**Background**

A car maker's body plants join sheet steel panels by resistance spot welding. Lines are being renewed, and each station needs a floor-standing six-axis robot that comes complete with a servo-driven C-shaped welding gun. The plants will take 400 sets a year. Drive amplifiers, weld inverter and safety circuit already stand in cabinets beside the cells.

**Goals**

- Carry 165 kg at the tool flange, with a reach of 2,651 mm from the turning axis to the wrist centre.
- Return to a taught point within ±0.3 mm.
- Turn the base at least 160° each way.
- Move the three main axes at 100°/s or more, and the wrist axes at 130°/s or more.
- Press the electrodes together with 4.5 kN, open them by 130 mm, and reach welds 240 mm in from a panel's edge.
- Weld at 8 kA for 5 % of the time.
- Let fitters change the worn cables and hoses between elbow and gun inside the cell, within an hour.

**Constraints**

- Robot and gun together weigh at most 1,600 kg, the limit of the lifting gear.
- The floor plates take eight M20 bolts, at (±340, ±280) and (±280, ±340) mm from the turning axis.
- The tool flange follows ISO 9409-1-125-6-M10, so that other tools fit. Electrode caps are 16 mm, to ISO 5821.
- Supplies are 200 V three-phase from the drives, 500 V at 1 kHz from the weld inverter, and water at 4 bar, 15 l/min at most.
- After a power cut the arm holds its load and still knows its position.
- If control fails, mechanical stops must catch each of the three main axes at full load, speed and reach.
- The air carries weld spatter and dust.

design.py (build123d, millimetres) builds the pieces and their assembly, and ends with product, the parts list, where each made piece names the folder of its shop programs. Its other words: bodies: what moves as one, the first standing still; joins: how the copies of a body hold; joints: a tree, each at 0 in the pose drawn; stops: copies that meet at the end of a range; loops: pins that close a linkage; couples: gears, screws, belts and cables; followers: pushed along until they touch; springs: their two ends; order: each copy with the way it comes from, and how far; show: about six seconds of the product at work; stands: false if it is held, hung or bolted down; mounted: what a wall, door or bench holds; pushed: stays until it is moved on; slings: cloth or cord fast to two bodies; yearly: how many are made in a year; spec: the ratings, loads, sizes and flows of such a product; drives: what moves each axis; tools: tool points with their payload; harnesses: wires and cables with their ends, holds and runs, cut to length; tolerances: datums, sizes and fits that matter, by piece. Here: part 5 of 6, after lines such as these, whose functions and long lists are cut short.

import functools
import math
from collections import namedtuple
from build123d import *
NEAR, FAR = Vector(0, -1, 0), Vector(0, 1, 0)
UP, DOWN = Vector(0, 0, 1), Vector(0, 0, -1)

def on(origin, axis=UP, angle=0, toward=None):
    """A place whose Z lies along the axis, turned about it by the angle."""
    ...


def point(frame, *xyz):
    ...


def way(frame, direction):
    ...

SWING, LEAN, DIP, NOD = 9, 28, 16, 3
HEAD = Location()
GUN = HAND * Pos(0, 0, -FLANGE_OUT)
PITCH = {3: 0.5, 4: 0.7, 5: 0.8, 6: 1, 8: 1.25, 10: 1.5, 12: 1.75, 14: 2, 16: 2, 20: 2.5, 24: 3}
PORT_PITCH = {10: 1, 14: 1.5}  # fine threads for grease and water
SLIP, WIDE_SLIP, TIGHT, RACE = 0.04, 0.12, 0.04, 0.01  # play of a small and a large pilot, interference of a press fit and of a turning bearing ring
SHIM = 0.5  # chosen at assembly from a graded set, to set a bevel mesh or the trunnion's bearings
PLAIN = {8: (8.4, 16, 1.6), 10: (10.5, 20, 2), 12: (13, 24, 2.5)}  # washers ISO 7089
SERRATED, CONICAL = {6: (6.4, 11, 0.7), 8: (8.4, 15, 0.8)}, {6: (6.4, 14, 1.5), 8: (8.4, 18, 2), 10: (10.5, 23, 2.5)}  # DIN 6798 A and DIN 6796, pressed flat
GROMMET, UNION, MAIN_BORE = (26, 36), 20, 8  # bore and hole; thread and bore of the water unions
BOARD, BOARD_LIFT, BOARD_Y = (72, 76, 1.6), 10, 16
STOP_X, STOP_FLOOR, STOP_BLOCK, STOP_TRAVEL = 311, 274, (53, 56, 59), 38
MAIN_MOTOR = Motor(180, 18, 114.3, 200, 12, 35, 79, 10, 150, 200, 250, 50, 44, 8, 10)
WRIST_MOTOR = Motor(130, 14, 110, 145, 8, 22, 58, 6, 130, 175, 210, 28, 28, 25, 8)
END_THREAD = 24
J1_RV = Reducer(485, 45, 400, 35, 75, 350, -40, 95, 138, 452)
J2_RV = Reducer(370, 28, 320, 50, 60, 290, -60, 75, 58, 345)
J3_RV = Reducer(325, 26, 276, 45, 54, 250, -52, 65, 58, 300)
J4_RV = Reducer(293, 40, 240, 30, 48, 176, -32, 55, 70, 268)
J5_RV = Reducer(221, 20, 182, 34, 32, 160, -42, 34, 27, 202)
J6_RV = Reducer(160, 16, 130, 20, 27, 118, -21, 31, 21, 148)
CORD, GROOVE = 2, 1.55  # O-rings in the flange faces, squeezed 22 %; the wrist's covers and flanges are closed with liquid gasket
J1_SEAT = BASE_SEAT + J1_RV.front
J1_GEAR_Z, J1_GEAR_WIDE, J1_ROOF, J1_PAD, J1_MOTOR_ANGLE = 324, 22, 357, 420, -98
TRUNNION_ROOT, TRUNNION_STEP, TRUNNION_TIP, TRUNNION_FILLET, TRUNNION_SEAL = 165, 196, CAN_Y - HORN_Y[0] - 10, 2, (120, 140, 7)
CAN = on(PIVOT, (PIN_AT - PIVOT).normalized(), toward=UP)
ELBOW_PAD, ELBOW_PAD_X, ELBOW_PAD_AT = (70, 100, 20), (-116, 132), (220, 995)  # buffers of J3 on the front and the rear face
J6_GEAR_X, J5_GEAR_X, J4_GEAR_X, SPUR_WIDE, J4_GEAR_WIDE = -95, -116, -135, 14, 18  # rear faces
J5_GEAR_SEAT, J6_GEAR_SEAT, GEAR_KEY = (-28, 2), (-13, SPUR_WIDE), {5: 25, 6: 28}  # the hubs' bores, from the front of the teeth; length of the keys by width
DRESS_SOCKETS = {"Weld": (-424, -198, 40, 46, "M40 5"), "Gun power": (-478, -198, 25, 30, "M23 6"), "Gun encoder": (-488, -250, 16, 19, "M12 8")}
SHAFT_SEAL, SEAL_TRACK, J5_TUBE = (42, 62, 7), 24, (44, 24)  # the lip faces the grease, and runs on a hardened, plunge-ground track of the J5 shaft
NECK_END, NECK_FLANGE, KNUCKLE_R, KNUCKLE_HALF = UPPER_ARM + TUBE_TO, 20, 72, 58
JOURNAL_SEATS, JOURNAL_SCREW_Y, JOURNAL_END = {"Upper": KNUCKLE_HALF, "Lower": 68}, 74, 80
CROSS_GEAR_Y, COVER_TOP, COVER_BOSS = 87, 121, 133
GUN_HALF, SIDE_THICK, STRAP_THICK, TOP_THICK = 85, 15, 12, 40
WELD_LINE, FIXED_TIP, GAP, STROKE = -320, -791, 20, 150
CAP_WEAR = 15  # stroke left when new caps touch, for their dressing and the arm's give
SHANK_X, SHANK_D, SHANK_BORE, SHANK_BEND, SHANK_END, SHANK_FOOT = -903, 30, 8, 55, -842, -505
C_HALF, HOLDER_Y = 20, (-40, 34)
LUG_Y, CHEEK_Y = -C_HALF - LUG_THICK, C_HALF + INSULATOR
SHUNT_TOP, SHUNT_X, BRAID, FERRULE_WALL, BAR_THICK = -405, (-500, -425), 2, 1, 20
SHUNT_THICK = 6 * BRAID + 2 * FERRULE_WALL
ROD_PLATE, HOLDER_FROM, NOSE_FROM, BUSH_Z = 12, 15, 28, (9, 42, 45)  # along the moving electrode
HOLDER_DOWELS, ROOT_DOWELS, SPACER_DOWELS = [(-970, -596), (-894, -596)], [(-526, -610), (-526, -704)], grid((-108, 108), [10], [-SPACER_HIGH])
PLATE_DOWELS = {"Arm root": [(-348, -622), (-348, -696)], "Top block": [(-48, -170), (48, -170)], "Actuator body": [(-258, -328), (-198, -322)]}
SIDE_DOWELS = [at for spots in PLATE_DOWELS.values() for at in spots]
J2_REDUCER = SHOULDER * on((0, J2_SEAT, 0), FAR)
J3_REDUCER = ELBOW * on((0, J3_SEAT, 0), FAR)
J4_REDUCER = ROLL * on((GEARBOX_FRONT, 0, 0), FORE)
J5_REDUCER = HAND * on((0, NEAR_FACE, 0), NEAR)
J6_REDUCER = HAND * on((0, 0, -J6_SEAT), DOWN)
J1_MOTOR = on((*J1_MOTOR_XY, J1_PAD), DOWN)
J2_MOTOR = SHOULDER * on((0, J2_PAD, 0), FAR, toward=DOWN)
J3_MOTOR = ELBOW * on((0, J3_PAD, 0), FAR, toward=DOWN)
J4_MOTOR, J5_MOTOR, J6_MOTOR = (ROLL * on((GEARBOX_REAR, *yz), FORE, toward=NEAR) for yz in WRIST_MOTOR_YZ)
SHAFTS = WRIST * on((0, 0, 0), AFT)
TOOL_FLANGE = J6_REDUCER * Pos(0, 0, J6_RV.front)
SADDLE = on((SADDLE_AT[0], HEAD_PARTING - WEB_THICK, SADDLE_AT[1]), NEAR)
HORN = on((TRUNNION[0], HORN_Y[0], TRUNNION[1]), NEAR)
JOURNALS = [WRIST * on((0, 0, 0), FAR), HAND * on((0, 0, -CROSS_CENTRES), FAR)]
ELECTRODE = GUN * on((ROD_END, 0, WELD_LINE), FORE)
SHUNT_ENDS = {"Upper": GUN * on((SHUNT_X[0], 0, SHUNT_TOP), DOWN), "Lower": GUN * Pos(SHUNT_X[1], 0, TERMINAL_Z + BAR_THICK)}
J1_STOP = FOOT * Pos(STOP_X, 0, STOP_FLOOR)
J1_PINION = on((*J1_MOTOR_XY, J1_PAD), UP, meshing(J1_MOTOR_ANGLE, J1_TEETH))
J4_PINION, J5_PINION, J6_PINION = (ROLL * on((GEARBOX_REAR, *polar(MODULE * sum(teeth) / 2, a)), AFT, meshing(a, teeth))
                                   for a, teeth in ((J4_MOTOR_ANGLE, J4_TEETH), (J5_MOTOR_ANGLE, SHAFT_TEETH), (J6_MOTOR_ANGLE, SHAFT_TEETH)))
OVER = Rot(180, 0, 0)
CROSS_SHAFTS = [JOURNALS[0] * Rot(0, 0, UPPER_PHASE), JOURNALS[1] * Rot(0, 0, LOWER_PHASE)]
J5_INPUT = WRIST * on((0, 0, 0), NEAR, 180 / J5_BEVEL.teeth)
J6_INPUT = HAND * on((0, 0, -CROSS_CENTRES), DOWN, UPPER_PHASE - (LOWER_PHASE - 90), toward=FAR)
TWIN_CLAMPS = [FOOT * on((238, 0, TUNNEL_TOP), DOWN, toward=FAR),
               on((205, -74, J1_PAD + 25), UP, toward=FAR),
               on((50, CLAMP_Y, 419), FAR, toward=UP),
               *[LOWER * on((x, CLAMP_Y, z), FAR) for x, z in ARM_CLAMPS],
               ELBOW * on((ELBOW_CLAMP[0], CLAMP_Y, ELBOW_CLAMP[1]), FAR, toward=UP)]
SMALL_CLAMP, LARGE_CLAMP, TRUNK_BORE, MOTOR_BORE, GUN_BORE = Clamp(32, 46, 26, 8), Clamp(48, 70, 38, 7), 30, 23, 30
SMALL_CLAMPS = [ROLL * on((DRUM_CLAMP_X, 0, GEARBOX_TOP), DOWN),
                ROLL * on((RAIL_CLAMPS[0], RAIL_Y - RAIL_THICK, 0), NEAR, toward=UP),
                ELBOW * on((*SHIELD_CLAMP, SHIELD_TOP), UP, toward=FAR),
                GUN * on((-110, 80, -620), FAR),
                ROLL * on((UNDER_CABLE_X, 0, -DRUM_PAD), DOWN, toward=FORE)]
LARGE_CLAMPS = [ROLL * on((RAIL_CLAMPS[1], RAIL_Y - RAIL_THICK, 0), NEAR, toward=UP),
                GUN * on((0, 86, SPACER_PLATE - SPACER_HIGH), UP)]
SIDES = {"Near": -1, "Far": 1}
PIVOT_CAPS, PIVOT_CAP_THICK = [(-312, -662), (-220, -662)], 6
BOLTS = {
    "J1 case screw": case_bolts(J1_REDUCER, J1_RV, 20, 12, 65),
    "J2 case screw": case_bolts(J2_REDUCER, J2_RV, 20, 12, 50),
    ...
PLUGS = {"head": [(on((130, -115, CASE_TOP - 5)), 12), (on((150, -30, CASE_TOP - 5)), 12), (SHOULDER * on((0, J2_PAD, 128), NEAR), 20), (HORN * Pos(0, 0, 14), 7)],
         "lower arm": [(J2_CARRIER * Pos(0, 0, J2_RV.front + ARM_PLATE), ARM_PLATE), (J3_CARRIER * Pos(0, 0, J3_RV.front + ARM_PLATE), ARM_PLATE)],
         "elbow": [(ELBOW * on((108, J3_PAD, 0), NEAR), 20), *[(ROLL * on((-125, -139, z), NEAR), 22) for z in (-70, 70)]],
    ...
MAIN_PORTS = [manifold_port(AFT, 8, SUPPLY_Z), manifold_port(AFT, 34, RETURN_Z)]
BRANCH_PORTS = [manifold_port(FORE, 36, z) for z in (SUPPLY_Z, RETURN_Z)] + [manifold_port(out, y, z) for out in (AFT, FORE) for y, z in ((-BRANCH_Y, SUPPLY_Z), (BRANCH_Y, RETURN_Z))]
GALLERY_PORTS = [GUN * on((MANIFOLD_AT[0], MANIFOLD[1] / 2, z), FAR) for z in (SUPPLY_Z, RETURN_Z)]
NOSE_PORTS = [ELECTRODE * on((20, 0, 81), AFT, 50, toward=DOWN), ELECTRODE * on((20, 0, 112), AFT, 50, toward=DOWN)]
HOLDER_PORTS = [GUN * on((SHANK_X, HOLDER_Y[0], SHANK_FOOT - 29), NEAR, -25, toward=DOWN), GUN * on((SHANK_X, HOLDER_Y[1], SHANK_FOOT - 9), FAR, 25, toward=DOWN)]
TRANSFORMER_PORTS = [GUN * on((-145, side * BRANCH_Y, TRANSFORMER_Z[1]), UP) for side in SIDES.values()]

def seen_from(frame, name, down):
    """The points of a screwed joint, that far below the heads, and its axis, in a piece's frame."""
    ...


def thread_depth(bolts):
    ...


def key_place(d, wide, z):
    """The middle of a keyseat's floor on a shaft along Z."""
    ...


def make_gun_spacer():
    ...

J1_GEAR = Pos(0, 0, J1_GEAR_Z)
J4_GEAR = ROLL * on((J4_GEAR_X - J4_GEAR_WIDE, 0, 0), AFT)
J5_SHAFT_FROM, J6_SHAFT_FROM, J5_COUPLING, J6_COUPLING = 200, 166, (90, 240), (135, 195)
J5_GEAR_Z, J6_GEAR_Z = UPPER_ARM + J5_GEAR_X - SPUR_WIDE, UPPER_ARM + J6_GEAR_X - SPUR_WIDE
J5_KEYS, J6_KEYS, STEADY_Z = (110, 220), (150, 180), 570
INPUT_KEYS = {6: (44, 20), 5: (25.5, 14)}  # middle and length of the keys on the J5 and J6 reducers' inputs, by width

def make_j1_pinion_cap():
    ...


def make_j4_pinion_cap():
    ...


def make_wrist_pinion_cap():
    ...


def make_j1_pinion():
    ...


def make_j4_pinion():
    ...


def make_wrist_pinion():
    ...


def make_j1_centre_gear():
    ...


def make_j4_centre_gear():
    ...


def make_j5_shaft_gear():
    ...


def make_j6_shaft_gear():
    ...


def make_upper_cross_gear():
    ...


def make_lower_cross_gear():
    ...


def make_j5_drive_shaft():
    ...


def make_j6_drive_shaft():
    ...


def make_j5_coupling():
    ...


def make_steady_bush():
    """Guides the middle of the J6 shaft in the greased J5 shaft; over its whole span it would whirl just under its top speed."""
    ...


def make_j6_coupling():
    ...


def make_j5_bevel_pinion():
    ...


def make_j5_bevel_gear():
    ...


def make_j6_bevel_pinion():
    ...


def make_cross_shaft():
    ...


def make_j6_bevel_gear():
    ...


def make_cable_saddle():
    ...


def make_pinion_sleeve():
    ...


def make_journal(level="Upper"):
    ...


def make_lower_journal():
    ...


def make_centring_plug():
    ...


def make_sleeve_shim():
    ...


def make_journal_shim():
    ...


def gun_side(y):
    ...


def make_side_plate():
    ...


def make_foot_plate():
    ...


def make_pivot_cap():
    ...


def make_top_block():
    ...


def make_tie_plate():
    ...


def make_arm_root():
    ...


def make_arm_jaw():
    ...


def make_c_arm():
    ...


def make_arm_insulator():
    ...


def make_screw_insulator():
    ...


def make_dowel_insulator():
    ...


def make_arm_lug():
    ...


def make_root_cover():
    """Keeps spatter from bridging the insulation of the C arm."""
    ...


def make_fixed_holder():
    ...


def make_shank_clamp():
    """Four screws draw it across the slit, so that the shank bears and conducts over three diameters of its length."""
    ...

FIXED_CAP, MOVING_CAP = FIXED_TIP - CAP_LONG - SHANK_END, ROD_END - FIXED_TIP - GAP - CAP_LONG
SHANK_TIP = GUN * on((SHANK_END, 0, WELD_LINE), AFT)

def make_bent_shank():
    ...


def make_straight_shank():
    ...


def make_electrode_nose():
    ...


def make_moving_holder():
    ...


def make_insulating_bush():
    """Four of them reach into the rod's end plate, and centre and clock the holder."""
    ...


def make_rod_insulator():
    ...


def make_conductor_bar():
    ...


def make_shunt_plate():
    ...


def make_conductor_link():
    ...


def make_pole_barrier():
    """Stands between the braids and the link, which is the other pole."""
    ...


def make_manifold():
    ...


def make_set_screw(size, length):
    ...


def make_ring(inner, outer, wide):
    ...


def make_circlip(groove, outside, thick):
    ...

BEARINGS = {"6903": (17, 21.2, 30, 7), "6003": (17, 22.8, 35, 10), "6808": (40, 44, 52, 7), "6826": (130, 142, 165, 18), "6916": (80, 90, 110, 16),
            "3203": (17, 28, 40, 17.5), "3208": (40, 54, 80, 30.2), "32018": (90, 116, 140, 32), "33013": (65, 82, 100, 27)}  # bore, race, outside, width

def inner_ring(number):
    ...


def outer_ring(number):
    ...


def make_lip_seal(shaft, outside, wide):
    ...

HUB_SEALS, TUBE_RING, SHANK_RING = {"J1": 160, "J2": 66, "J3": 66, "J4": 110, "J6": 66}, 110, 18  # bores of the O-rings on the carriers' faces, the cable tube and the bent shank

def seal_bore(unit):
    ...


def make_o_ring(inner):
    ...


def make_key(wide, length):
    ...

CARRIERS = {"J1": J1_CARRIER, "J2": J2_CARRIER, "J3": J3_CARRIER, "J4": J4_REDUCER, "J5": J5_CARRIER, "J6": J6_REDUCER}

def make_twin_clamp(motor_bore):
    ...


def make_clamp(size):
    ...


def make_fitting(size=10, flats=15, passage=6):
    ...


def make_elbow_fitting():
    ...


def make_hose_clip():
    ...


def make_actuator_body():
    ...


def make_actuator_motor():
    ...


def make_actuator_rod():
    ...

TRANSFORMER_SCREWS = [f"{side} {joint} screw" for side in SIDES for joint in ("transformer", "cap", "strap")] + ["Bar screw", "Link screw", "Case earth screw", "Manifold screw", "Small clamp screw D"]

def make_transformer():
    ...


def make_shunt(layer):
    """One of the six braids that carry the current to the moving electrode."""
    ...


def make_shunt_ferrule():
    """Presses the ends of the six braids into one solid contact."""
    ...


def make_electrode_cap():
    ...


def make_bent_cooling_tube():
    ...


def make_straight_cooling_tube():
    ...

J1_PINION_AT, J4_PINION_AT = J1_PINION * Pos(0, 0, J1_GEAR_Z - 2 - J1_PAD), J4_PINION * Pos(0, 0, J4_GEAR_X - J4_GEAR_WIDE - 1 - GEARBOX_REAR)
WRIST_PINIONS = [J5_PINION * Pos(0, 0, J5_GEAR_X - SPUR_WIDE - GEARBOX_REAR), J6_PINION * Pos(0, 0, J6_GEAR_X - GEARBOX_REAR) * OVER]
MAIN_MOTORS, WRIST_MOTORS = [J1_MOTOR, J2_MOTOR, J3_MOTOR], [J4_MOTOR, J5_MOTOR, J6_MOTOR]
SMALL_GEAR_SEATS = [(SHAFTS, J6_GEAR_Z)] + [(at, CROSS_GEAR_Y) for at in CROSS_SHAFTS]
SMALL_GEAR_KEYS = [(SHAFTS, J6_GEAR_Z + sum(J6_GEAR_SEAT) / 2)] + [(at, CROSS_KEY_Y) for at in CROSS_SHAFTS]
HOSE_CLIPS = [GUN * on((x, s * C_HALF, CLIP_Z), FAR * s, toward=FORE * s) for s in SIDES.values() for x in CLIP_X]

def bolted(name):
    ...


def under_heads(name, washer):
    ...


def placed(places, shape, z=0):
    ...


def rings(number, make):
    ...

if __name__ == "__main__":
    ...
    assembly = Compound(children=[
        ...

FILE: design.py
        TOOL_FLANGE * make_ring(0, 40.2, 7),  # Flange seal-1
        Pos(0, 0, J1_ROOF + 33) * OVER * make_lip_seal(110, 130, 12),  # Tube seal-1
        *placed(MAIN_MOTORS[1:], make_lip_seal(55, 72, 8), 14),  # Input seal
        J1_GEAR * make_j1_centre_gear(),  # J1 centre gear-1
        J1_PINION_AT * make_j1_pinion(),  # J1 pinion-1
        J4_GEAR * make_j4_centre_gear(),  # J4 centre gear-1
        J4_PINION_AT * make_j4_pinion(),  # J4 pinion-1
        *placed(WRIST_PINIONS, make_wrist_pinion()),  # Wrist pinion
        SHAFTS * Pos(0, 0, J5_GEAR_Z) * make_j5_shaft_gear(),  # J5 shaft gear-1
        SHAFTS * Pos(0, 0, J6_GEAR_Z) * make_j6_shaft_gear(),  # J6 shaft gear-1
        SHAFTS * Pos(0, 0, J5_SHAFT_FROM) * make_j5_drive_shaft(),  # J5 drive shaft-1
        SHAFTS * Pos(0, 0, J6_SHAFT_FROM) * make_j6_drive_shaft(),  # J6 drive shaft-1
        SHAFTS * Pos(0, 0, J5_COUPLING[0]) * make_j5_coupling(),  # J5 coupling-1
        SHAFTS * Pos(0, 0, J6_COUPLING[0]) * make_j6_coupling(),  # J6 coupling-1
        SHAFTS * Pos(0, 0, STEADY_Z) * make_steady_bush(),  # Steady bush-1
        SHAFTS * make_pinion_sleeve(),  # Pinion sleeve-1
        SHAFTS * make_j5_bevel_pinion(),  # J5 bevel pinion-1
        SHAFTS * make_j6_bevel_pinion(),  # J6 bevel pinion-1
        J5_INPUT * make_j5_bevel_gear(),  # J5 bevel gear-1
        J6_INPUT * make_j6_bevel_gear(),  # J6 bevel gear-1
        JOURNALS[0] * make_journal(),  # Journal-1
        JOURNALS[1] * make_lower_journal(),  # Lower journal-1
        *[at * Pos(0, 0, seat) * make_journal_shim() for at, seat in zip(JOURNALS, JOURNAL_SEATS.values())],  # Journal shim
        SHAFTS * Pos(0, 0, NECK_END) * make_sleeve_shim(),  # Sleeve shim-1
        J5_INPUT * Pos(0, 0, 56) * make_ring(20.1, 28, SHIM),  # J5 bevel shim-1
        J6_INPUT * Pos(0, 0, 34) * make_ring(14.1, 20, SHIM),  # J6 bevel shim-1

        *placed(CROSS_SHAFTS, make_cross_shaft()),  # Cross shaft
        CROSS_SHAFTS[0] * Pos(0, 0, CROSS_GEAR_Y) * make_upper_cross_gear(),  # Upper cross gear-1
        CROSS_SHAFTS[1] * Pos(0, 0, CROSS_GEAR_Y) * make_lower_cross_gear(),  # Lower cross gear-1
        *[SHAFTS * key_place(35, 6, z) * make_key(6, 28) for z in J5_KEYS],  # J5 coupling key
        *[SHAFTS * key_place(17, 5, z) * make_key(5, 20) for z in J6_KEYS],  # J6 coupling key
        SHAFTS * key_place(35, 6, J5_GEAR_Z + sum(J5_GEAR_SEAT) / 2) * make_key(6, GEAR_KEY[6]),  # J5 gear key-1
        *[at * key_place(17, 5, z) * make_key(5, GEAR_KEY[5]) for at, z in SMALL_GEAR_KEYS],  # J6 gear key
        J5_INPUT * key_place(20, 6, INPUT_KEYS[6][0]) * make_key(6, INPUT_KEYS[6][1]),  # J5 input key-1
        J6_INPUT * key_place(14, 5, INPUT_KEYS[5][0]) * make_key(5, INPUT_KEYS[5][1]),  # J6 input key-1
        SHAFTS * Pos(0, 0, 84.2) * make_circlip(37.5, 48, 1.75),  # Pinion circlip-1
        SHAFTS * Pos(0, 0, J5_GEAR_Z + J5_GEAR_SEAT[1]) * make_circlip(33, 42, 1.5),  # J5 circlip-1
        *[at * Pos(0, 0, z + SPUR_WIDE) * make_circlip(16.2, 22, 1) for at, z in SMALL_GEAR_SEATS],  # J6 circlip
        J1_MOTOR * make_j1_pinion_cap(),  # J1 pinion cap-1
        J4_MOTOR * make_j4_pinion_cap(),  # J4 pinion cap-1
        *placed(WRIST_MOTORS[1:], make_wrist_pinion_cap()),  # Wrist pinion cap
        *[SHAFTS * on((0, (d - SLIP) / 2 + 6, z), FAR) * make_set_screw(6, 6) for d, keys in ((17, J6_KEYS), (35, J5_KEYS)) for z in keys],  # Coupling set screw
        *rings("6826", inner_ring),  # Inner ring 6826
        *rings("6826", outer_ring),  # Outer ring 6826
        *rings("32018", inner_ring),  # Inner ring 32018
        *rings("32018", outer_ring),  # Outer ring 32018
        *rings("33013", inner_ring),  # Inner ring 33013
        *rings("33013", outer_ring),  # Outer ring 33013
        *rings("6808", inner_ring),  # Inner ring 6808
        *rings("6808", outer_ring),  # Outer ring 6808
        *rings("6003", inner_ring),  # Inner ring 6003
        *rings("6003", outer_ring),  # Outer ring 6003
        *rings("3208", inner_ring),  # Inner ring 3208
        *rings("3208", outer_ring),  # Outer ring 3208
        *rings("6903", inner_ring),  # Inner ring 6903
        *rings("6903", outer_ring),  # Outer ring 6903
        *rings("3203", inner_ring),  # Inner ring 3203
        *rings("3203", outer_ring),  # Outer ring 3203
        *rings("6916", inner_ring),  # Inner ring 6916
        *rings("6916", outer_ring),  # Outer ring 6916
        *[at * make_set_screw(10, 8) for ports in PLUGS.values() for at, _ in ports],  # Grease plug
        *placed(TWIN_CLAMPS[:2], make_twin_clamp(TRUNK_BORE)),  # Trunk clamp
        *placed(TWIN_CLAMPS[2:], make_twin_clamp(MOTOR_BORE)),  # Twin clamp
        *placed(SMALL_CLAMPS[:2], make_clamp(SMALL_CLAMP)),  # Small clamp
        *placed(SMALL_CLAMPS[2::2], make_clamp(SMALL_CLAMP._replace(bore=MOTOR_BORE))),  # Motor clamp
        SMALL_CLAMPS[3] * make_clamp(SMALL_CLAMP._replace(bore=GUN_BORE)),  # Gun clamp-1
        *placed(LARGE_CLAMPS, make_clamp(LARGE_CLAMP)),  # Large clamp
        GUN * make_centring_plug(),  # Centring plug-1
        *[GUN * Pos(at) * Pos(0, 0, -12) * make_ring(0, 10, 24) for at in [(0, 62.5, 0), *SPACER_DOWELS]],  # Dowel
        GUN * make_gun_spacer(),  # Gun spacer-1
        *under_heads("Spacer screw", PLAIN),  # Spacer washer
        *under_heads("Gun screw", PLAIN),  # Gun washer
        GUN * make_top_block(),  # Top block-1
        *[gun_side(y) * make_side_plate() for y in (-GUN_HALF, GUN_HALF + SIDE_THICK)],  # Side plate
        *[gun_side(y) * make_foot_plate() for y in (-GUN_HALF - SIDE_THICK, GUN_HALF + SIDE_THICK + STRAP_THICK)],  # Foot plate
        *[GUN * on((x, s * (GUN_HALF + SIDE_THICK), z), FAR * s) * make_pivot_cap() for s in SIDES.values() for x, z in PIVOT_CAPS],  # Pivot cap
        GUN * make_tie_plate(),  # Tie plate-1
        GUN * make_arm_root(),  # Arm root-1
        GUN * make_arm_jaw(),  # Arm jaw-1
        GUN * make_c_arm(),  # C arm-1
        *[GUN * Pos(0, y, 0) * make_arm_insulator() for y in (0, LUG_Y - CHEEK_Y)],  # Arm insulator
        *[GUN * on((x, C_HALF, z), NEAR) * make_screw_insulator() for x, _, z in BOLTS["Jaw screw"].points],  # Screw insulator
        *[GUN * on((x, C_HALF, z), NEAR) * make_dowel_insulator() for x, z in ROOT_DOWELS],  # Dowel insulator
        GUN * make_arm_lug(),  # Arm lug-1
        GUN * make_root_cover(),  # Root cover-1
        *[washer for name in ("Root cover screw", "Jaw cover screw") for washer in under_heads(name, PLAIN)],  # Cover washer
        GUN * make_fixed_holder(),  # Fixed holder-1
        *[GUN * on((x, y, z), FAR) * make_ring(0, 12, 50) for y, group in ((-34, HOLDER_DOWELS), (-5, ROOT_DOWELS)) for x, z in group],  # Arm dowel
        *[GUN * on((x, s * (GUN_HALF - SIDE_THICK), z), FAR * s) * make_ring(0, 10, 30) for s in SIDES.values() for x, z in SIDE_DOWELS],  # Plate dowel
        GUN * Pos(SHANK_X, 0, SHANK_FOOT - CORD / 2) * make_o_ring(SHANK_RING),  # Shank O-ring-1
        GUN * make_bent_shank(),  # Bent shank-1
        GUN * make_shank_clamp(),  # Shank clamp-1
        GUN * make_bent_cooling_tube(),  # Bent cooling tube-1
        GUN * make_actuator_body(),  # Actuator body-1
        GUN * make_actuator_motor(),  # Actuator motor-1
        ELECTRODE * make_actuator_rod(),  # Actuator rod-1
        *[ELECTRODE * Pos(x, y) * make_insulating_bush() for x, y, _ in BOLTS["Rod screw"].points],  # Insulating bush
        ELECTRODE * make_rod_insulator(),  # Rod insulator-1
        *under_heads("Rod screw", CONICAL),  # Rod washer
        GUN * make_moving_holder(),  # Moving holder-1
        ELECTRODE * make_electrode_nose(),  # Electrode nose-1
        ELECTRODE * make_straight_shank(),  # Straight shank-1
        ELECTRODE * make_straight_cooling_tube(),  # Straight cooling tube-1
        *placed([SHANK_TIP * Pos(0, 0, FIXED_CAP), ELECTRODE * Pos(0, 0, MOVING_CAP)], make_electrode_cap()),  # Electrode cap
        GUN * make_transformer(),  # Transformer-1
        GUN * make_conductor_bar(),  # Conductor bar-1
        GUN * make_conductor_link(),  # Conductor link-1
        *under_heads("Link foot screw", CONICAL),  # Link washer
        GUN * make_pole_barrier(),  # Pole barrier-1
        GUN * make_shunt(0),  # Shunt braid A-1
        GUN * make_shunt(1),  # Shunt braid B-1
        GUN * make_shunt(2),  # Shunt braid C-1
        GUN * make_shunt(3),  # Shunt braid D-1
        GUN * make_shunt(4),  # Shunt braid E-1
        GUN * make_shunt(5),  # Shunt braid F-1
        *placed(SHUNT_ENDS.values(), make_shunt_ferrule()),  # Shunt ferrule
        *placed(SHUNT_ENDS.values(), make_shunt_plate(), SHUNT_THICK),  # Shunt plate
        *[washer for end in SHUNT_ENDS for washer in under_heads(f"{end} shunt screw", CONICAL)],  # Shunt washer
        *[washer for name in ("Pole earth screw", "Case earth screw") for washer in under_heads(name, SERRATED)],  # Gun earth lock washer
        GUN * make_manifold(),  # Manifold-1
        *placed(BRANCH_PORTS, make_fitting()),  # Straight fitting
        *placed(MAIN_PORTS, make_fitting(14, 19, MAIN_BORE)),  # Main fitting
        *placed(GALLERY_PORTS, make_set_screw(14, 8)),  # Gallery plug
        *placed(NOSE_PORTS + HOLDER_PORTS + TRANSFORMER_PORTS, make_elbow_fitting()),  # Elbow fitting
        *placed(HOSE_CLIPS, make_hose_clip()),  # Hose clip
        *bolted("J1 case screw"),  # J1 case screw
        *bolted("J2 case screw"),  # J2 case screw
        *bolted("J3 case screw"),  # J3 case screw
        *bolted("J4 case screw"),  # J4 case screw
        *bolted("J5 case screw"),  # J5 case screw
        *bolted("J6 case screw"),  # J6 case screw
        *bolted("J1 output screw"),  # J1 output screw
        *bolted("J2 output screw"),  # J2 output screw
        *bolted("J3 output screw"),  # J3 output screw
        *bolted("J4 output screw"),  # J4 output screw
        *bolted("J5 output screw"),  # J5 output screw
        *bolted("J6 output screw"),  # J6 output screw
        *bolted("J1 motor screw"),  # J1 motor screw
        *bolted("J2 motor screw"),  # J2 motor screw
        *bolted("J3 motor screw"),  # J3 motor screw
        *bolted("J4 motor screw"),  # J4 motor screw
        *bolted("J5 motor screw"),  # J5 motor screw
        *bolted("J6 motor screw"),  # J6 motor screw
        *bolted("J2 input screw"),  # J2 input screw
        *bolted("J3 input screw"),  # J3 input screw
        *bolted("J1 pinion screw"),  # J1 pinion screw
        *bolted("J4 pinion screw"),  # J4 pinion screw
        *bolted("J5 pinion screw"),  # J5 pinion screw
        *bolted("J6 pinion screw"),  # J6 pinion screw
        *bolted("J1 gear screw"),  # J1 gear screw
        *bolted("J4 gear screw"),  # J4 gear screw
        *bolted("Cable tube screw"),  # Cable tube screw
        SADDLE * make_cable_saddle(),  # Cable saddle-1
        *under_heads("Saddle screw", PLAIN),  # Saddle washer
        *bolted("Saddle screw"),  # Saddle screw
        *bolted("Earth screw"),  # Earth screw
        *bolted("Bonding screw"),  # Bonding screw
        *bolted("Guard screw A"),  # Guard screw A
        *bolted("Guard screw B"),  # Guard screw B
        *bolted("Guard screw C"),  # Guard screw C
        *bolted("Guard screw D"),  # Guard screw D
        *bolted("Panel screw"),  # Panel screw
        *bolted("Socket screw"),  # Socket screw
        *bolted("Shelf screw"),  # Shelf screw
        *bolted("Junction box screw"),  # Junction box screw
        *bolted("Battery box screw"),  # Battery box screw
        *bolted("Terminal screw"),  # Terminal screw
        *bolted("Board screw"),  # Board screw
        *bolted("Stop buffer screw"),  # Stop buffer screw
        *bolted("Shoulder buffer screw A"),  # Shoulder buffer screw A
        *bolted("Shoulder buffer screw B"),  # Shoulder buffer screw B
        *bolted("Elbow pad screw A"),  # Elbow pad screw A
        *bolted("Elbow pad screw B"),  # Elbow pad screw B
        *bolted("Switch boss screw"),  # Switch boss screw
        *bolted("Can cap screw"),  # Can cap screw
        *bolted("Piston screw"),  # Piston screw
        *bolted("Trunnion screw"),  # Trunnion screw
        *bolted("Horn cap screw"),  # Horn cap screw
        *bolted("Crank pin screw"),  # Crank pin screw
        *bolted("Drum bracket screw"),  # Drum bracket screw
        *bolted("Drum screw"),  # Drum screw
        *bolted("Drum ear screw"),  # Drum ear screw
        *bolted("Drum strap screw"),  # Drum strap screw
        *bolted("Elbow bracket screw"),  # Elbow bracket screw
        *bolted("Shield screw"),  # Shield screw
        *bolted("Rail screw"),  # Rail screw
        *bolted("Wrist screw"),  # Wrist screw
        *bolted("Sleeve screw"),  # Sleeve screw
        *bolted("Upper journal screw"),  # Upper journal screw
        *bolted("Lower journal screw"),  # Lower journal screw
        *bolted("Gear cover screw"),  # Gear cover screw
        *bolted("Carrier screw"),  # Carrier screw
        *bolted("Wrist plate screw"),  # Wrist plate screw
        *bolted("Spacer screw"),  # Spacer screw
        *bolted("Gun screw"),  # Gun screw
        *bolted("Near top screw"),  # Near top screw
        *bolted("Far top screw"),  # Far top screw
        *bolted("Near actuator screw"),  # Near actuator screw
        *bolted("Far actuator screw"),  # Far actuator screw
        *bolted("Near transformer screw"),  # Near transformer screw
        *bolted("Far transformer screw"),  # Far transformer screw
        *bolted("Near root screw"),  # Near root screw
        *bolted("Far root screw"),  # Far root screw
        *bolted("Near cap screw"),  # Near cap screw
        *bolted("Far cap screw"),  # Far cap screw
        *bolted("Near strap screw"),  # Near strap screw
        *bolted("Far strap screw"),  # Far strap screw
        *bolted("Near corner screw"),  # Near corner screw
        *bolted("Far corner screw"),  # Far corner screw
        *bolted("Near tie screw"),  # Near tie screw
        *bolted("Far tie screw"),  # Far tie screw
        *bolted("Jaw screw"),  # Jaw screw
        *bolted("Root cover screw"),  # Root cover screw
        *bolted("Jaw cover screw"),  # Jaw cover screw
        *bolted("Shank clamp screw"),  # Shank clamp screw
        *bolted("Holder screw"),  # Holder screw
        *bolted("Rod screw"),  # Rod screw
        *bolted("Upper shunt screw"),  # Upper shunt screw
        *bolted("Lower shunt screw"),  # Lower shunt screw
        *bolted("Pole earth screw"),  # Pole earth screw
        *bolted("Case earth screw"),  # Case earth screw
        *bolted("Bar screw"),  # Bar screw
        *bolted("Link screw"),  # Link screw
        *bolted("Link foot screw"),  # Link foot screw
        *bolted("Manifold screw"),  # Manifold screw
        *bolted("Near clip screw"),  # Near clip screw
        *bolted("Far clip screw"),  # Far clip screw
        *bolted("Twin clamp screw A"),  # Twin clamp screw A
        *bolted("Twin clamp screw B"),  # Twin clamp screw B
        *bolted("Twin clamp screw C"),  # Twin clamp screw C
        *bolted("Twin clamp screw D"),  # Twin clamp screw D
        *bolted("Twin clamp screw E"),  # Twin clamp screw E
        *bolted("Twin clamp screw F"),  # Twin clamp screw F
        *bolted("Small clamp screw A"),  # Small clamp screw A
        *bolted("Small clamp screw B"),  # Small clamp screw B
        *bolted("Small clamp screw C"),  # Small clamp screw C
        *bolted("Small clamp screw D"),  # Small clamp screw D
        *bolted("Small clamp screw E"),  # Small clamp screw E
        *bolted("Large clamp screw A"),  # Large clamp screw A
        *bolted("Large clamp screw B"),  # Large clamp screw B
    ])


# ======== The product

def xyz(vector):
    return [round(v, 5) for v in Vector(vector)]


def copies(name, *numbers):
    return [f"{name}-{k}" for k in numbers or [1]]


def one(*names):
    return [f"{name}-1" for name in names]


def screws(*joints):
    return [f"{name}-{k + 1}" for joint in joints for name in [joint if "screw" in joint else f"{joint} screw"] for k in range(len(BOLTS[name].points))]


def motor_case(size, k):
    return [f"{size} {part}-{k}" for part in ("stator", "brake", "encoder")]


def bearing(number, k=1):
    return [f"Inner ring {number}-{k}", f"Outer ring {number}-{k}"]


def thread(male, d, start, end, pitch=None):
    return {"male": male, "d": d, "pitch": pitch or PITCH[d], "from": xyz(start), "to": xyz(end)}


def tapped_for(frame, *names, through=0):
    return [thread(False, BOLTS[name].size, at, at - out * (through or thread_depth(BOLTS[name])))
            for name in names for points, out in [seen_from(frame, name, BOLTS[name].grip)] for at in points]


# ---- Pieces
BLUE, DARK, GREY, LIGHT, BLACK = "#1c62b8 paint", "#3f4546 paint", "#8d8d88 paint", "#a9adb0 paint", "#141416 paint"
IRON, MILD, C45, GEAR_STEEL, ALLOY, PLATE_ALLOY, BRASS = "ductile iron", "mild steel S235", "steel C45", "case-hardening steel 16MnCr5", "aluminium A356", "aluminium 6061-T6", "brass C360"
SOFT_ALLOY = "aluminium 1050-H14"
MADE = [
    (IRON, BLUE, ["Base", "Turning head", "Lower arm", "Elbow housing", "Arm tube", "Wrist body", "Yoke", "Balancer can"]),
    (ALLOY, BLUE, ["Gear cover"]), (ALLOY, LIGHT, ["Near drum half", "Far drum half"]), (IRON, BLACK, ["Gun spacer"]),
    (MILD, DARK, ["Base guard"]), (MILD, GREY, ["Shelf", "Junction box", "Junction box end"]), (PLATE_ALLOY, LIGHT, ["Wrist plate"]), (MILD, BLACK, ["Cable rail"]),
    (MILD, BLUE, ["Connector panel", "Battery box", "Battery box end", "Elbow bracket", "Motor shield", "Drum bracket", "Drum strap"]), (SOFT_ALLOY, BLUE, ["Shoulder buffer"]),
    (PLATE_ALLOY, BLUE, ["Reducer cover", "Can cap", "Horn cap"]), (PLATE_ALLOY, BLACK, ["Plate carrier"]),
    (GEAR_STEEL, "steel", ["J1 centre gear", "J1 pinion", "J4 centre gear", "J4 pinion", "Wrist pinion", "J5 shaft gear", "J6 shaft gear", "Upper cross gear", "Lower cross gear",
                           "J5 bevel pinion", "J5 bevel gear", "J6 bevel pinion", "J6 bevel gear", "Cross shaft"]),
    ("alloy steel 42CrMo4", "steel", ["J5 drive shaft", "J6 drive shaft", "Crank pin", "Eye spacer", "Stop block"]), (SOFT_ALLOY, "aluminium", ["Stop buffer"]), (C45, "chrome", ["Balancer rod"]), (C45, "#a89a48 zinc steel", ["Tool flange"]),
    (C45, "steel", ["J5 coupling", "J6 coupling", "Cable tube", "Pinion sleeve", "Journal", "Lower journal", "Piston", "Rod eye", "Trunnion plate", "Centring plug"]),
    ("spring steel", "blackened steel", ["Outer spring", "Inner spring", "Core spring"]), ("phosphor bronze", "bronze", ["Rod bush", "Steady bush"]),
    (PLATE_ALLOY, "aluminium", ["Top block", "Side plate", "Foot plate", "Pivot cap", "Tie plate", "Arm root", "Arm jaw", "C arm"]),
    (BRASS, "brass", ["Fixed holder", "Shank clamp", "Moving holder", "Electrode nose", "Manifold"]),
    ("copper", "copper", ["Bent shank", "Straight shank"]),  # age-hardened CuCr1Zr (CW106C), as the caps, each in one piece and never heated
    ("copper", "copper", ["Conductor bar", "Conductor link", "Arm lug"]),
    ("steel DC01", "steel", ["Sleeve shim", "Journal shim"]), ("rubber EPDM", "black rubber", ["Junction box gasket", "Battery box gasket"]), ("acetal (POM)", "white plastic", ["Tube liner"]),
    ("phenolic laminate", "brown plastic", ["Insulating bush", "Rod insulator", "Arm insulator", "Screw insulator", "Dowel insulator", "Pole barrier"]), ("phenolic laminate", "#b8ad98 plastic", ["Root cover"]), ("FR4", "green", ["Backup board"]),
    (C45, "steel", ["Spring seat", "J1 pinion cap", "J4 pinion cap", "Wrist pinion cap"]), ("copper", "copper", ["Shunt plate"]), ("acetal (POM)", "black plastic", ["Cable saddle"]),
]
PIECES = {name: {"folder": name.lower().replace(" ", "_"), "material": material, "finish": finish} for material, finish, names in MADE for name in names}
PIECES["Near drum half"]["inside"] = PIECES["Far drum half"]["inside"] = BLACK


def buy(name, what, finish=None, **more):
    PIECES[name] = {"bought": what, **({"finish": finish} if finish else {}), **more}


for name, bolts in BOLTS.items():
    buy(name, f"ISO4762 M{bolts.size}x{bolts.length}", "zinc steel" if name == "Switch boss screw" else None)
for size, motor, rating, grams in (("Main", MAIN_MOTOR, "4.4 kW, 28 N m", (13500, 3000, 600, 5900)), ("Wrist", WRIST_MOTOR, "1.8 kW, 11.5 N m", (6100, 1300, 100, 2700))):
    for part, mass in zip(("stator", "brake", "encoder", "rotor"), grams):
        buy(f"{size} {part}", f"AC servo motor 200 V {rating}, 4000 rpm at most, flange {motor.flange}, with shaft seal, 24 V holding brake and absolute encoder", "steel" if part == "rotor" else BLACK, grams=mass)
    buy(f"{size} motor O-ring", f"ORING {seal_bore(motor)}x{CORD}")
    PIECES[f"{size} rotor"]["threads"] = [thread(False, motor.end_screw, (0, 0, motor.shaft_out), (0, 0, motor.shaft_out - END_THREAD))]
REDUCERS = {"J1": (J1_RV, "RV-400C hollow", 35.6, (46000, 61000, 3000)), "J2": (J2_RV, "RV-450E", 192.4, (20000, 44800, 1200)), "J3": (J3_RV, "RV-500N", 192.75, (17500, 38500, 1200)),
            "J4": (J4_RV, "RV-155C hollow", 33.6, (24000, 12000, 1000)), "J5": (J5_RV, "RV-125N", 102.2, (4500, 9100, 300)), "J6": (J6_RV, "RV-42N", 81, (2200, 4200, 100))}
for joint, (unit, model, ratio, grams) in REDUCERS.items():
    for part, mass in zip(("case", "carrier", "input"), grams):
        buy(f"{joint} reducer {part}", f"cycloidal reducer {model}, ratio {ratio}, with main bearings and output seal", BLUE if part == "case" else "steel", material="steel", grams=mass)
    PIECES[f"{joint} reducer carrier"]["threads"] = [] if joint == "J5" else tapped_for(CARRIERS[joint], f"{joint} output screw")
    buy(f"{joint} O-ring", f"ORING {seal_bore(unit)}x{CORD}")
PIECES["J1 reducer input"]["threads"] = tapped_for(HEAD, "J1 gear screw", through=12)
PIECES["J4 reducer input"]["threads"] = tapped_for(J4_GEAR, "J4 gear screw", through=8)
for number, (bore_d, _, outside, wide) in BEARINGS.items():
    kind = {"32018": "tapered roller", "33013": "tapered roller", "3203": "sealed double-row angular ball", "3208": "sealed double-row angular ball"}.get(number, "sealed ball")
    for side in ("Inner", "Outer"):
        buy(f"{side} ring {number}", f"{kind} bearing {number}, {bore_d} x {outside} x {wide}", "steel")
for name, wide, length in (("J5 coupling key", 6, 28), ("J6 coupling key", 5, 20), ("J5 gear key", 6, GEAR_KEY[6]), ("J6 gear key", 5, GEAR_KEY[5]), ("J5 input key", 6, INPUT_KEYS[6][1]), ("J6 input key", 5, INPUT_KEYS[5][1])):
    buy(name, f"parallel key DIN 6885 A {wide} x {wide} x {length}", "steel")
for name, d in (("Pinion circlip", 40), ("J5 circlip", 35), ("J6 circlip", 17)):
    buy(name, f"circlip DIN 471, {d}", "blackened steel", material="spring steel")
for name, size in (("Coupling set screw", "M6x6"), ("Jacking plug", "M10x10")):
    buy(name, f"ISO4026 {size}")
for name, size in (("Trunk clamp", f"{TRUNK_BORE} and {SMALL_CLAMP.bore}"), ("Twin clamp", f"{MOTOR_BORE} and {SMALL_CLAMP.bore}"), ("Small clamp", SMALL_CLAMP.bore), ("Motor clamp", MOTOR_BORE),
                   ("Gun clamp", GUN_BORE), ("Large clamp", LARGE_CLAMP.bore)):
    buy(name, f"split cable clamp with steel sleeves for M6, {size}", "black plastic", material="PA6")
for name, size in (("Bent cooling tube", "6 x 5 x 285"), ("Straight cooling tube", "6 x 5 x 203")):
    buy(name, f"PTFE tube {size}", "white plastic", material="PTFE", flexible=True)
buy("Grease plug", "taper screw plug DIN 906 M10 x 1", "zinc steel", threads=[thread(True, 10, (0, 0, 0), (0, 0, -8), PORT_PITCH[10])])
buy("Gallery plug", "taper screw plug DIN 906 M14 x 1.5", "brass", threads=[thread(True, 14, (0, 0, 0), (0, 0, -8), PORT_PITCH[14])])
buy("Rod stud", "stud DIN 976 B M20 x 60, class 10.9", "blackened steel", threads=[thread(True, 20, (0, 0, 0), (0, 0, 60))])  # tightened to 100 kN against the rod's face
for name, inner in (("J1 carrier", HUB_SEALS["J1"]), ("J4 carrier", HUB_SEALS["J4"]), ("Carrier", HUB_SEALS["J2"]), ("Cable tube", TUBE_RING), ("Shank", SHANK_RING)):
    buy(f"{name} O-ring", f"ORING {inner}x{CORD}")
buy("Flange seal", "end cap seal 40 x 7", "black rubber", material="rubber NBR")
buy("Tube seal", "shaft seal DIN 3760, 110 x 130 x 12", "black rubber", material="rubber NBR")
buy("Input seal", "shaft seal DIN 3760, 55 x 72 x 8", "black rubber", material="rubber FKM")
buy("Shaft seal", "shaft seal DIN 3760, {} x {} x {}".format(*SHAFT_SEAL), "black rubber", material="rubber FKM")
buy("Trunnion seal", "shaft seal DIN 3760, {} x {} x {}".format(*TRUNNION_SEAL), "black rubber", material="rubber NBR")
for side in ("inner", "outer"):
    buy(f"Eye {side} ring", "sealed spherical plain bearing GE 40 UK-2RS, lined with PTFE fabric, 40 x 62 x 28", "blackened steel")
for name, size in (("Trunnion shim", "65 x 80"), ("J5 bevel shim", "20 x 28"), ("J6 bevel shim", "14 x 20")):
    buy(name, f"shim ring {size} x {SHIM}", "steel")
for name, size in (("Rod washer", 6), ("Shunt washer", 8), ("Link washer", 10)):
    buy(name, f"conical washer DIN 6796, {size}", "blackened steel", material="spring steel")
buy("Cover washer", "ISO7089 M8", "zinc steel")
buy("Saddle washer", "ISO7089 M12", "zinc steel")
for name, size in (("Spacer washer", 10), ("Gun washer", 12)):
    buy(name, f"hardened washer ISO 7089, {size}, 300 HV", "blackened steel", material="steel")
buy("Elbow pad", "polyurethane buffer pad {} x {} x {}, with steel inserts for M8".format(*ELBOW_PAD), "#d89a2c plastic", material="TPU")
buy("Arm dowel", "ISO2338 12x50")
buy("J5 dowel", "hardened dowel ISO 8734, 12 x 24", "steel")
buy("Plate dowel", "ISO2338 10x30")
for name, size in (("Earth", 6), ("Gun earth", 6), ("Bonding", 8), ("Shelf", 8), ("Box", 8)):  # their teeth cut through the paint, and bond hood, shelf and base
    buy(f"{name} lock washer", f"serrated lock washer DIN 6798 A {SERRATED[size][0]}", "zinc steel", material="spring steel")
buy("Dowel", "ISO2338 10x24")
buy("Panel socket", "heavy-duty bulkhead connector, size 16B, with four crimp modules", "grey paint", material="aluminium", grams=240)
buy("Grommet", "rubber grommet {} x {}".format(*GROMMET), "black rubber", material="rubber")
buy("Bulkhead union", "push-in bulkhead union for 12 mm hose, M20 x 1.5", "brass", threads=[thread(True, UNION, (0, 0, 0), (0, 0, -22), 1.5)])
for name, (_, _, size, _, kind) in DRESS_SOCKETS.items():
    buy(f"{name} socket", "circular panel socket {}, {} poles".format(*kind.split()), "nickel", material="zinc", grams=5 * size, threads=[thread(True, size, (0, 0, 0), (0, 0, -30), 1.5)])
    buy(f"{name} socket nut", f"gland lock nut M{size} x 1.5", "nickel", material="brass", threads=[thread(False, size, (0, 0, 0), (0, 0, 5), 1.5)])
buy("Feed gland", "cable gland M32 x 1.5 with long thread, for 18 to 25 mm", "nickel", material="brass", threads=[thread(True, 32, (0, 0, 0), (0, 0, 15), 1.5)])
buy("Gland nut", "gland lock nut M32 x 1.5", "nickel", material="brass", threads=[thread(False, 32, (0, 0, 0), (0, 0, 5), 1.5)])
buy("Lead grommet", "push-in rubber grommet 19 x 25", "black rubber", material="rubber")
buy("Union nut", "ISO4035 M20x1.5")
buy("Standoff", "hexagon spacer M3 x 10, male and female", "brass", threads=[thread(True, 3, (0, 0, -BOARD_LIFT), (0, 0, -BOARD_LIFT - 6)), thread(False, 3, (0, 0, 0), (0, 0, -7))])
buy("Weld terminal", "feed-through terminal, 3 poles 690 V 135 A and 2 signal poles, with M40 socket", "black plastic", material="PA6", grams=700)
buy("Straight fitting", "push-in fitting M10 x 1 with O-ring, for 10 mm hose", "brass", threads=[thread(True, 10, (0, 0, 0), (0, 0, -7), PORT_PITCH[10])])
buy("Main fitting", "push-in fitting M14 x 1.5 with O-ring, for 12 mm hose", "brass", threads=[thread(True, 14, (0, 0, 0), (0, 0, -7), PORT_PITCH[14])])
buy("Elbow fitting", "push-in swivel elbow M10 x 1 with O-ring, for 10 mm hose", "brass", threads=[thread(True, 10, (0, 0, 0), (0, 0, -7), PORT_PITCH[10])])
buy("Hose clip", "screw-on hose clip 10", "grey plastic", material="PA6")
buy("Electrode cap", "electrode cap ISO 5821 F 16 x 23", "copper", material="copper")
SHUNTS = [f"Shunt braid {k}" for k in "ABCDEF"]
for name, length in zip(SHUNTS, (695, 689, 682, 676, 670, 663)):
    buy(name, f"flat copper braid 48 x {BRAID} in a clear silicone sleeve, with bare ends, {length} long", "copper", material="braided copper webbing", grams=480)
buy("Shunt ferrule", "seamless copper ferrule for flat braid, silver plated, pressed to 50 x 14, 30 long", "copper", material="copper")
buy("Transformer", "medium-frequency welding transformer 500 V 90 kVA, water-cooled, with rectifier and thermal switch", "#b9b8b2 paint", grams=32000,
    threads=tapped_for(GUN, *TRANSFORMER_SCREWS) + [thread(False, 10, *(point(GUN.inverse() * at, 0, 0, z) for z in (0, -10)), PORT_PITCH[10]) for at in TRANSFORMER_PORTS])
ACTUATOR = f"roller screw actuator 4.5 kN, stroke {STROKE + CAP_WEAR}, non-rotating, with 200 V 1.5 kW servo motor, brake and encoder"
buy("Actuator body", ACTUATOR, "aluminium", grams=19000, threads=tapped_for(GUN, "Near actuator screw", "Far actuator screw"))
buy("Actuator motor", ACTUATOR, BLACK, grams=8000)
buy("Actuator rod", ACTUATOR, "chrome", grams=3900, threads=tapped_for(ELECTRODE, "Rod screw", through=BUSH_Z[0]))

# ---- What moves as one
GUN_JOINTS = [f"{side} {joint}" for side in SIDES for joint in ("top", "actuator", "transformer", "root", "cap", "strap", "corner", "tie", "clip")]
TWINS = copies("Trunk clamp", 1, 2) + copies("Twin clamp", 1, 2, 3, 4)
SMALLS = copies("Small clamp", 1, 2) + one("Motor clamp", "Gun clamp") + copies("Motor clamp", 2)
DRESS_FITTINGS, DRESS_NUTS = ([f"{name} {part}-1" for name in DRESS_SOCKETS] + copies(union, 3, 4) for part, union in (("socket", "Bulkhead union"), ("socket nut", "Union nut")))
PORTS = [(body, at) for body, ports in PLUGS.items() for at, _ in ports]
PLUGS_ON = {body: [f"Grease plug-{k}" for k, port in enumerate(PORTS, 1) if port[0] == body] for body in PLUGS}
NEAR_DOWELS, FAR_DOWELS = (copies("Plate dowel", *range(k + 1, k + 1 + len(SIDE_DOWELS))) for k in (0, len(SIDE_DOWELS)))
BODIES = {
    "base": one("Base"),
    "stop block": one("Stop block"),
    "head": one("Turning head", "J1 reducer case", "J1 O-ring", "J2 reducer case", "J2 O-ring", "Tube seal", "Input seal", "Outer ring 6826", "Horn cap") + copies("Shoulder buffer", 1, 2) + motor_case("Main", 1) + motor_case("Main", 2)
    + copies("Main motor O-ring", 1, 2) + one("Outer ring 32018", "Outer ring 33013", "Trunnion seal", "Cable saddle", "Saddle washer", "Saddle screw") + TWINS[1:3] + PLUGS_ON["head"]
    + screws("J1 case", "J2 case", "J1 motor", "J2 motor", "Horn cap", "Shoulder buffer screw A", "Shoulder buffer screw B", "Twin clamp screw B", "Twin clamp screw C"),
    "J1 gear": one("J1 reducer input", "J1 centre gear", "Inner ring 6826") + screws("J1 gear"),
    "J1 rotor": one("Main rotor", "J1 pinion", "J1 pinion cap", "J1 pinion screw"),
    "J2 rotor": copies("Main rotor", 2) + one("J2 reducer input") + screws("J2 input"),
    "can": one("Balancer can", "Can cap", "Rod bush", "Spring seat", "Trunnion plate", "Trunnion shim", "Outer spring", "Inner spring", "Core spring", "Inner ring 32018", "Inner ring 33013") + copies("Jacking plug", 1, 2, 3, 4) + screws("Can cap", "Trunnion"),
    "piston": one("Piston", "Balancer rod", "Rod stud", "Rod eye", "Eye outer ring") + screws("Piston"),
    "lower arm": one("Lower arm", "J2 reducer carrier", "J3 reducer carrier", "Crank pin", "Eye spacer", "Eye inner ring") + copies("Elbow pad", 1, 2) + copies("Carrier O-ring", 1, 2) + TWINS[3:5] + PLUGS_ON["lower arm"]
    + screws("J2 output", "J3 output", "Elbow pad screw A", "Elbow pad screw B", "Switch boss", "Crank pin", "Twin clamp screw D", "Twin clamp screw E"),
    "elbow": one("Elbow housing", "J3 reducer case", "J3 O-ring", "J4 reducer case", "J4 O-ring", "Outer ring 6003", "Elbow bracket", "Motor shield", "Drum bracket", "Near drum half", "Far drum half", "Drum strap")
    + motor_case("Main", 3) + [name for k in (1, 2, 3) for name in motor_case("Wrist", k)] + copies("Main motor O-ring", 3) + copies("Wrist motor O-ring", 1, 2, 3) + copies("Input seal", 2)
    + TWINS[5:] + one("Small clamp") + copies("Motor clamp", 1, 2) + DRESS_FITTINGS + DRESS_NUTS + PLUGS_ON["elbow"]
    + screws("J3 case", "J4 case", "J3 motor", "J4 motor", "J5 motor", "J6 motor", "Elbow bracket", "Shield", "Drum bracket", "Drum", "Drum ear", "Drum strap", "Twin clamp screw F", "Small clamp screw A", "Small clamp screw C", "Small clamp screw E"),
    "J3 rotor": copies("Main rotor", 3) + one("J3 reducer input") + screws("J3 input"),
    "J4 gear": one("J4 reducer input", "J4 centre gear", "Outer ring 6808") + screws("J4 gear"),
    "J4 rotor": one("Wrist rotor", "J4 pinion", "J4 pinion cap", "J4 pinion screw"),
    "J5 rotor": ["Wrist rotor-2", "Wrist pinion-1", "Wrist pinion cap-1", "J5 pinion screw-1"],
    "J6 rotor": ["Wrist rotor-3", "Wrist pinion-2", "Wrist pinion cap-2", "J6 pinion screw-1"],
    "upper arm": one("Arm tube", "J4 reducer carrier", "Cable rail", "Wrist body", "Pinion sleeve", "Journal", "J5 reducer carrier", "Outer ring 3208", "Outer ring 3203", "Inner ring 6916", "Large clamp")
    + one("Sleeve shim", "Journal shim", "Shaft seal", "J4 carrier O-ring") + copies("J5 dowel", 1, 2) + ["Small clamp-2"] + PLUGS_ON["upper arm"] + screws("J4 output", "Sleeve", "Rail", "Wrist", "Upper journal", "J5 output", "Small clamp screw B", "Large clamp screw A"),
    "J5 shaft": one("J5 drive shaft", "J5 shaft gear", "J5 gear key", "J5 circlip", "J5 coupling", "J5 bevel pinion", "Pinion circlip", "Inner ring 6808", "Inner ring 3208")
    + copies("J5 coupling key", 1, 2) + copies("Coupling set screw", 3, 4) + copies("Outer ring 6903", 1, 2),
    "J6 shaft": one("J6 drive shaft", "J6 shaft gear", "J6 gear key", "J6 circlip", "J6 coupling", "J6 bevel pinion", "Steady bush", "Inner ring 6003")
    + copies("J6 coupling key", 1, 2) + copies("Coupling set screw", 1, 2) + copies("Inner ring 6903", 1, 2),
    "J5 input": one("J5 reducer input", "J5 bevel gear", "J5 bevel shim", "J5 input key"),
    "upper cross shaft": one("Cross shaft", "Upper cross gear", "Inner ring 3203") + ["J6 gear key-2", "J6 circlip-2"],
    "hand": one("Yoke", "Gear cover", "Reducer cover", "J5 reducer case", "J5 O-ring", "J6 reducer case", "J6 O-ring", "Outer ring 6916", "Plate carrier", "Wrist plate")
    + ["Lower journal-1", "Journal shim-2", "Outer ring 3203-2"] + PLUGS_ON["hand"] + screws("J5 case", "J6 case", "Lower journal", "Gear cover", "Carrier", "Wrist plate"),
    "lower cross shaft": ["Cross shaft-2", "Lower cross gear-1", "Inner ring 3203-2", "J6 gear key-3", "J6 circlip-3"],
    "J6 input": one("J6 reducer input", "J6 bevel gear", "J6 bevel shim", "J6 input key"),
    "gun": one("Tool flange", "Flange seal", "Shank O-ring", "J6 reducer carrier", "Centring plug", "Gun spacer", "Top block", "Tie plate", "Arm root", "Arm jaw", "C arm", "Fixed holder", "Bent shank", "Shank clamp", "Arm lug", "Root cover", "Pole barrier",
               "Bent cooling tube", "Electrode cap", "Actuator body", "Actuator motor", "Transformer", "Conductor bar", "Conductor link", "Manifold", *SHUNTS)
    + copies("Side plate", 1, 2) + copies("Foot plate", 1, 2) + copies("Pivot cap", 1, 2, 3, 4) + copies("Straight fitting", *range(1, 7)) + copies("Elbow fitting", 3, 4, 5, 6)
    + [copy for name in ("Main fitting", "Gallery plug", "Arm insulator", "Dowel insulator", "Link washer", "Gun earth lock washer") for copy in copies(name, 1, 2)] + copies("Screw insulator", *range(1, 7)) + copies("Dowel", 1, 2, 3) + copies("Cover washer", 1, 2, 3, 4)
    + copies("Hose clip", *range(1, 7)) + copies("Arm dowel", 1, 2, 3, 4) + NEAR_DOWELS + FAR_DOWELS + ["Large clamp-2", "Gun clamp-1", "Carrier O-ring-3"]
    + copies("Shunt ferrule", 2) + copies("Shunt plate", 2) + copies("Shunt washer", 3, 4) + copies("Spacer washer", *range(1, 7)) + copies("Gun washer", 1, 2, 3, 4)
    + screws("J6 output", "Spacer", "Gun", "Jaw", "Root cover", "Jaw cover", "Shank clamp", "Holder", "Lower shunt", "Bar", "Link", "Link foot", "Pole earth", "Case earth", "Manifold", "Large clamp screw B", "Small clamp screw D", *GUN_JOINTS),
    "electrode": one("Actuator rod", "Rod insulator", "Moving holder", "Electrode nose", "Straight shank", "Straight cooling tube", "Shunt ferrule", "Shunt plate") + copies("Shunt washer", 1, 2)
    + copies("Insulating bush", 1, 2, 3, 4) + copies("Rod washer", 1, 2, 3, 4) + copies("Electrode cap", 2) + copies("Elbow fitting", 1, 2) + screws("Rod", "Upper shunt"),
}

# Bearing rings that aren't listed are push fits: between shoulders at the trunnion, floating at the J1 centre gear and the J6 shaft's rear end
JOINS = [[a, b, "press"] for a, b in (
    ("Inner ring 6808-1", "J5 drive shaft-1"), ("Outer ring 6808-1", "J4 reducer input-1"), ("Inner ring 6003-1", "J6 drive shaft-1"), ("Inner ring 3208-1", "J5 bevel pinion-1"),
    *[pair for k in (1, 2) for pair in ((f"Inner ring 6903-{k}", "J6 bevel pinion-1"), (f"Outer ring 6903-{k}", "J5 bevel pinion-1"), (f"Inner ring 3203-{k}", f"Cross shaft-{k}"))],
    ("Inner ring 6916-1", "Journal-1"), ("Eye outer ring-1", "Rod eye-1"), ("Rod bush-1", "Balancer can-1"), ("J5 bevel gear-1", "J5 reducer input-1"), ("J6 bevel gear-1", "J6 reducer input-1"),
    ("Tube seal-1", "Turning head-1"), ("Input seal-1", "Turning head-1"), ("Input seal-2", "Elbow housing-1"), ("Flange seal-1", "Tool flange-1"), ("Lead grommet-1", "Shelf-1"),
    ("J5 shaft gear-1", "J5 drive shaft-1"), ("J6 shaft gear-1", "J6 drive shaft-1"), ("Upper cross gear-1", "Cross shaft-1"), ("Lower cross gear-1", "Cross shaft-2"),
    ("Shaft seal-1", "Arm tube-1"), ("Trunnion seal-1", "Turning head-1"),
    *[pair for k in (1, 2) for pair in ((f"Tube liner-{k}", "Cable tube-1"), (f"Dowel insulator-{k}", "C arm-1"))],
    ("Electrode nose-1", "Moving holder-1"), ("Bent cooling tube-1", "Fixed holder-1"), ("Straight cooling tube-1", "Electrode nose-1"),
    *zip(copies("Dowel", 1, 2, 3), one("Tool flange", "Top block", "Top block")),  # dowels are m6 in H7, drawn at their nominal size
    *zip(NEAR_DOWELS + FAR_DOWELS, 2 * [f"{name}-1" for name, spots in PLATE_DOWELS.items() for _ in spots]),
    *[pair for k in (1, 2) for pair in ((f"Arm dowel-{k}", "C arm-1"), (f"Arm dowel-{k + 2}", "Arm root-1"), (f"J5 dowel-{k}", "Wrist body-1"))],
    ("Straight shank-1", "Electrode nose-1"), ("Electrode cap-1", "Bent shank-1"), ("Electrode cap-2", "Straight shank-1"))]  # self-holding tapers, levered off to be changed
JOINS += [[a, b, "glue"] for a, b in (("Outer ring 6826-1", "Turning head-1"), ("Outer ring 3208-1", "Pinion sleeve-1"), ("Outer ring 3203-1", "Journal-1"), ("Outer ring 3203-2", "Lower journal-1"),
                                      ("Steady bush-1", "J6 drive shaft-1"))]  # retaining compound
JOINS += [[clip, groove, "snap"] for clip, groove in (("Pinion circlip-1", "J5 bevel pinion-1"), ("J5 circlip-1", "J5 drive shaft-1"), ("J6 circlip-1", "J6 drive shaft-1"),
                                                      ("J6 circlip-2", "Cross shaft-1"), ("J6 circlip-3", "Cross shaft-2"))]
JOINS += [["Bent shank-1", "Shank clamp-1", "clamp"], ["Pole barrier-1", "Conductor link-1", "glue"]]
JOINS += [[f"{box} end-{k}", f"{box}-1", "weld"] for box in ("Junction box", "Battery box") for k in (1, 2)]  # TIG, closed along the whole seam


# ---- Joints and gearing
def joint(name, carrier, moves, frame, axis=UP, travel=None, kind="hinge"):
    return {"name": name, "type": kind, "on": carrier, "moves": moves, "at": xyz(frame.position), "axis": xyz(way(frame, axis)), **({"range": travel} if travel else {})}


def shaft(name, carrier, frame):
    return joint(name, carrier, name, frame)


def geared(follower, driver, ratio, *between, **more):
    return {"follows": follower, "drive": driver, "ratio": ratio, "between": list(between), **more}


def reduced(follower, axis, sign):
    return geared(follower, axis, sign * REDUCERS[axis][2], *one(f"{axis} reducer input", f"{axis} reducer carrier"), unit=True)


JOINTS = [  # J4 to J6 have the ranges that the weld bundle allows; J3 counts against the lower arm, which makes +222 / -142.5 against the floor
    joint("J1", "base", "head", Pos(0, 0, J1_SEAT), UP, [SWING - 175, SWING + 175]),
    joint("J2", "head", "lower arm", J2_REDUCER, UP, [-76 - LEAN, 52 - LEAN]),
    joint("J3", "lower arm", "elbow", J3_REDUCER, UP, [LEAN + DIP - 66.5, LEAN + DIP + 170]),
    joint("J4", "elbow", "upper arm", J4_REDUCER, DOWN, [-205, 205]),
    joint("J5", "upper arm", "hand", J5_REDUCER, DOWN, [90 - DIP + NOD - 120, 90 - DIP + NOD + 120]),
    joint("J6", "hand", "gun", J6_REDUCER, UP, [-180, 180]),
    joint("electrode", "gun", "electrode", ELECTRODE, UP, [GAP - STROKE, GAP], "slide"),
    {**joint("stop block", "base", "stop block", J1_STOP, FAR, [-STOP_TRAVEL, STOP_TRAVEL], "slide"), "lifts_off": True},
    joint("can", "head", "can", HORN), joint("piston", "can", "piston", CAN, UP, [-45, 160], "slide"),
    shaft("J1 gear", "head", J1_GEAR), shaft("J1 rotor", "head", J1_PINION), shaft("J2 rotor", "head", J2_MOTOR), shaft("J3 rotor", "elbow", J3_MOTOR),
    shaft("J4 gear", "elbow", J4_GEAR), shaft("J4 rotor", "elbow", J4_PINION), shaft("J5 rotor", "elbow", J5_PINION), shaft("J6 rotor", "elbow", J6_PINION),
    shaft("J5 shaft", "upper arm", SHAFTS), shaft("J6 shaft", "elbow", SHAFTS), shaft("J5 input", "hand", J5_INPUT),
    shaft("upper cross shaft", "hand", JOURNALS[0]), shaft("lower cross shaft", "hand", JOURNALS[1]), shaft("J6 input", "hand", J6_INPUT),
]
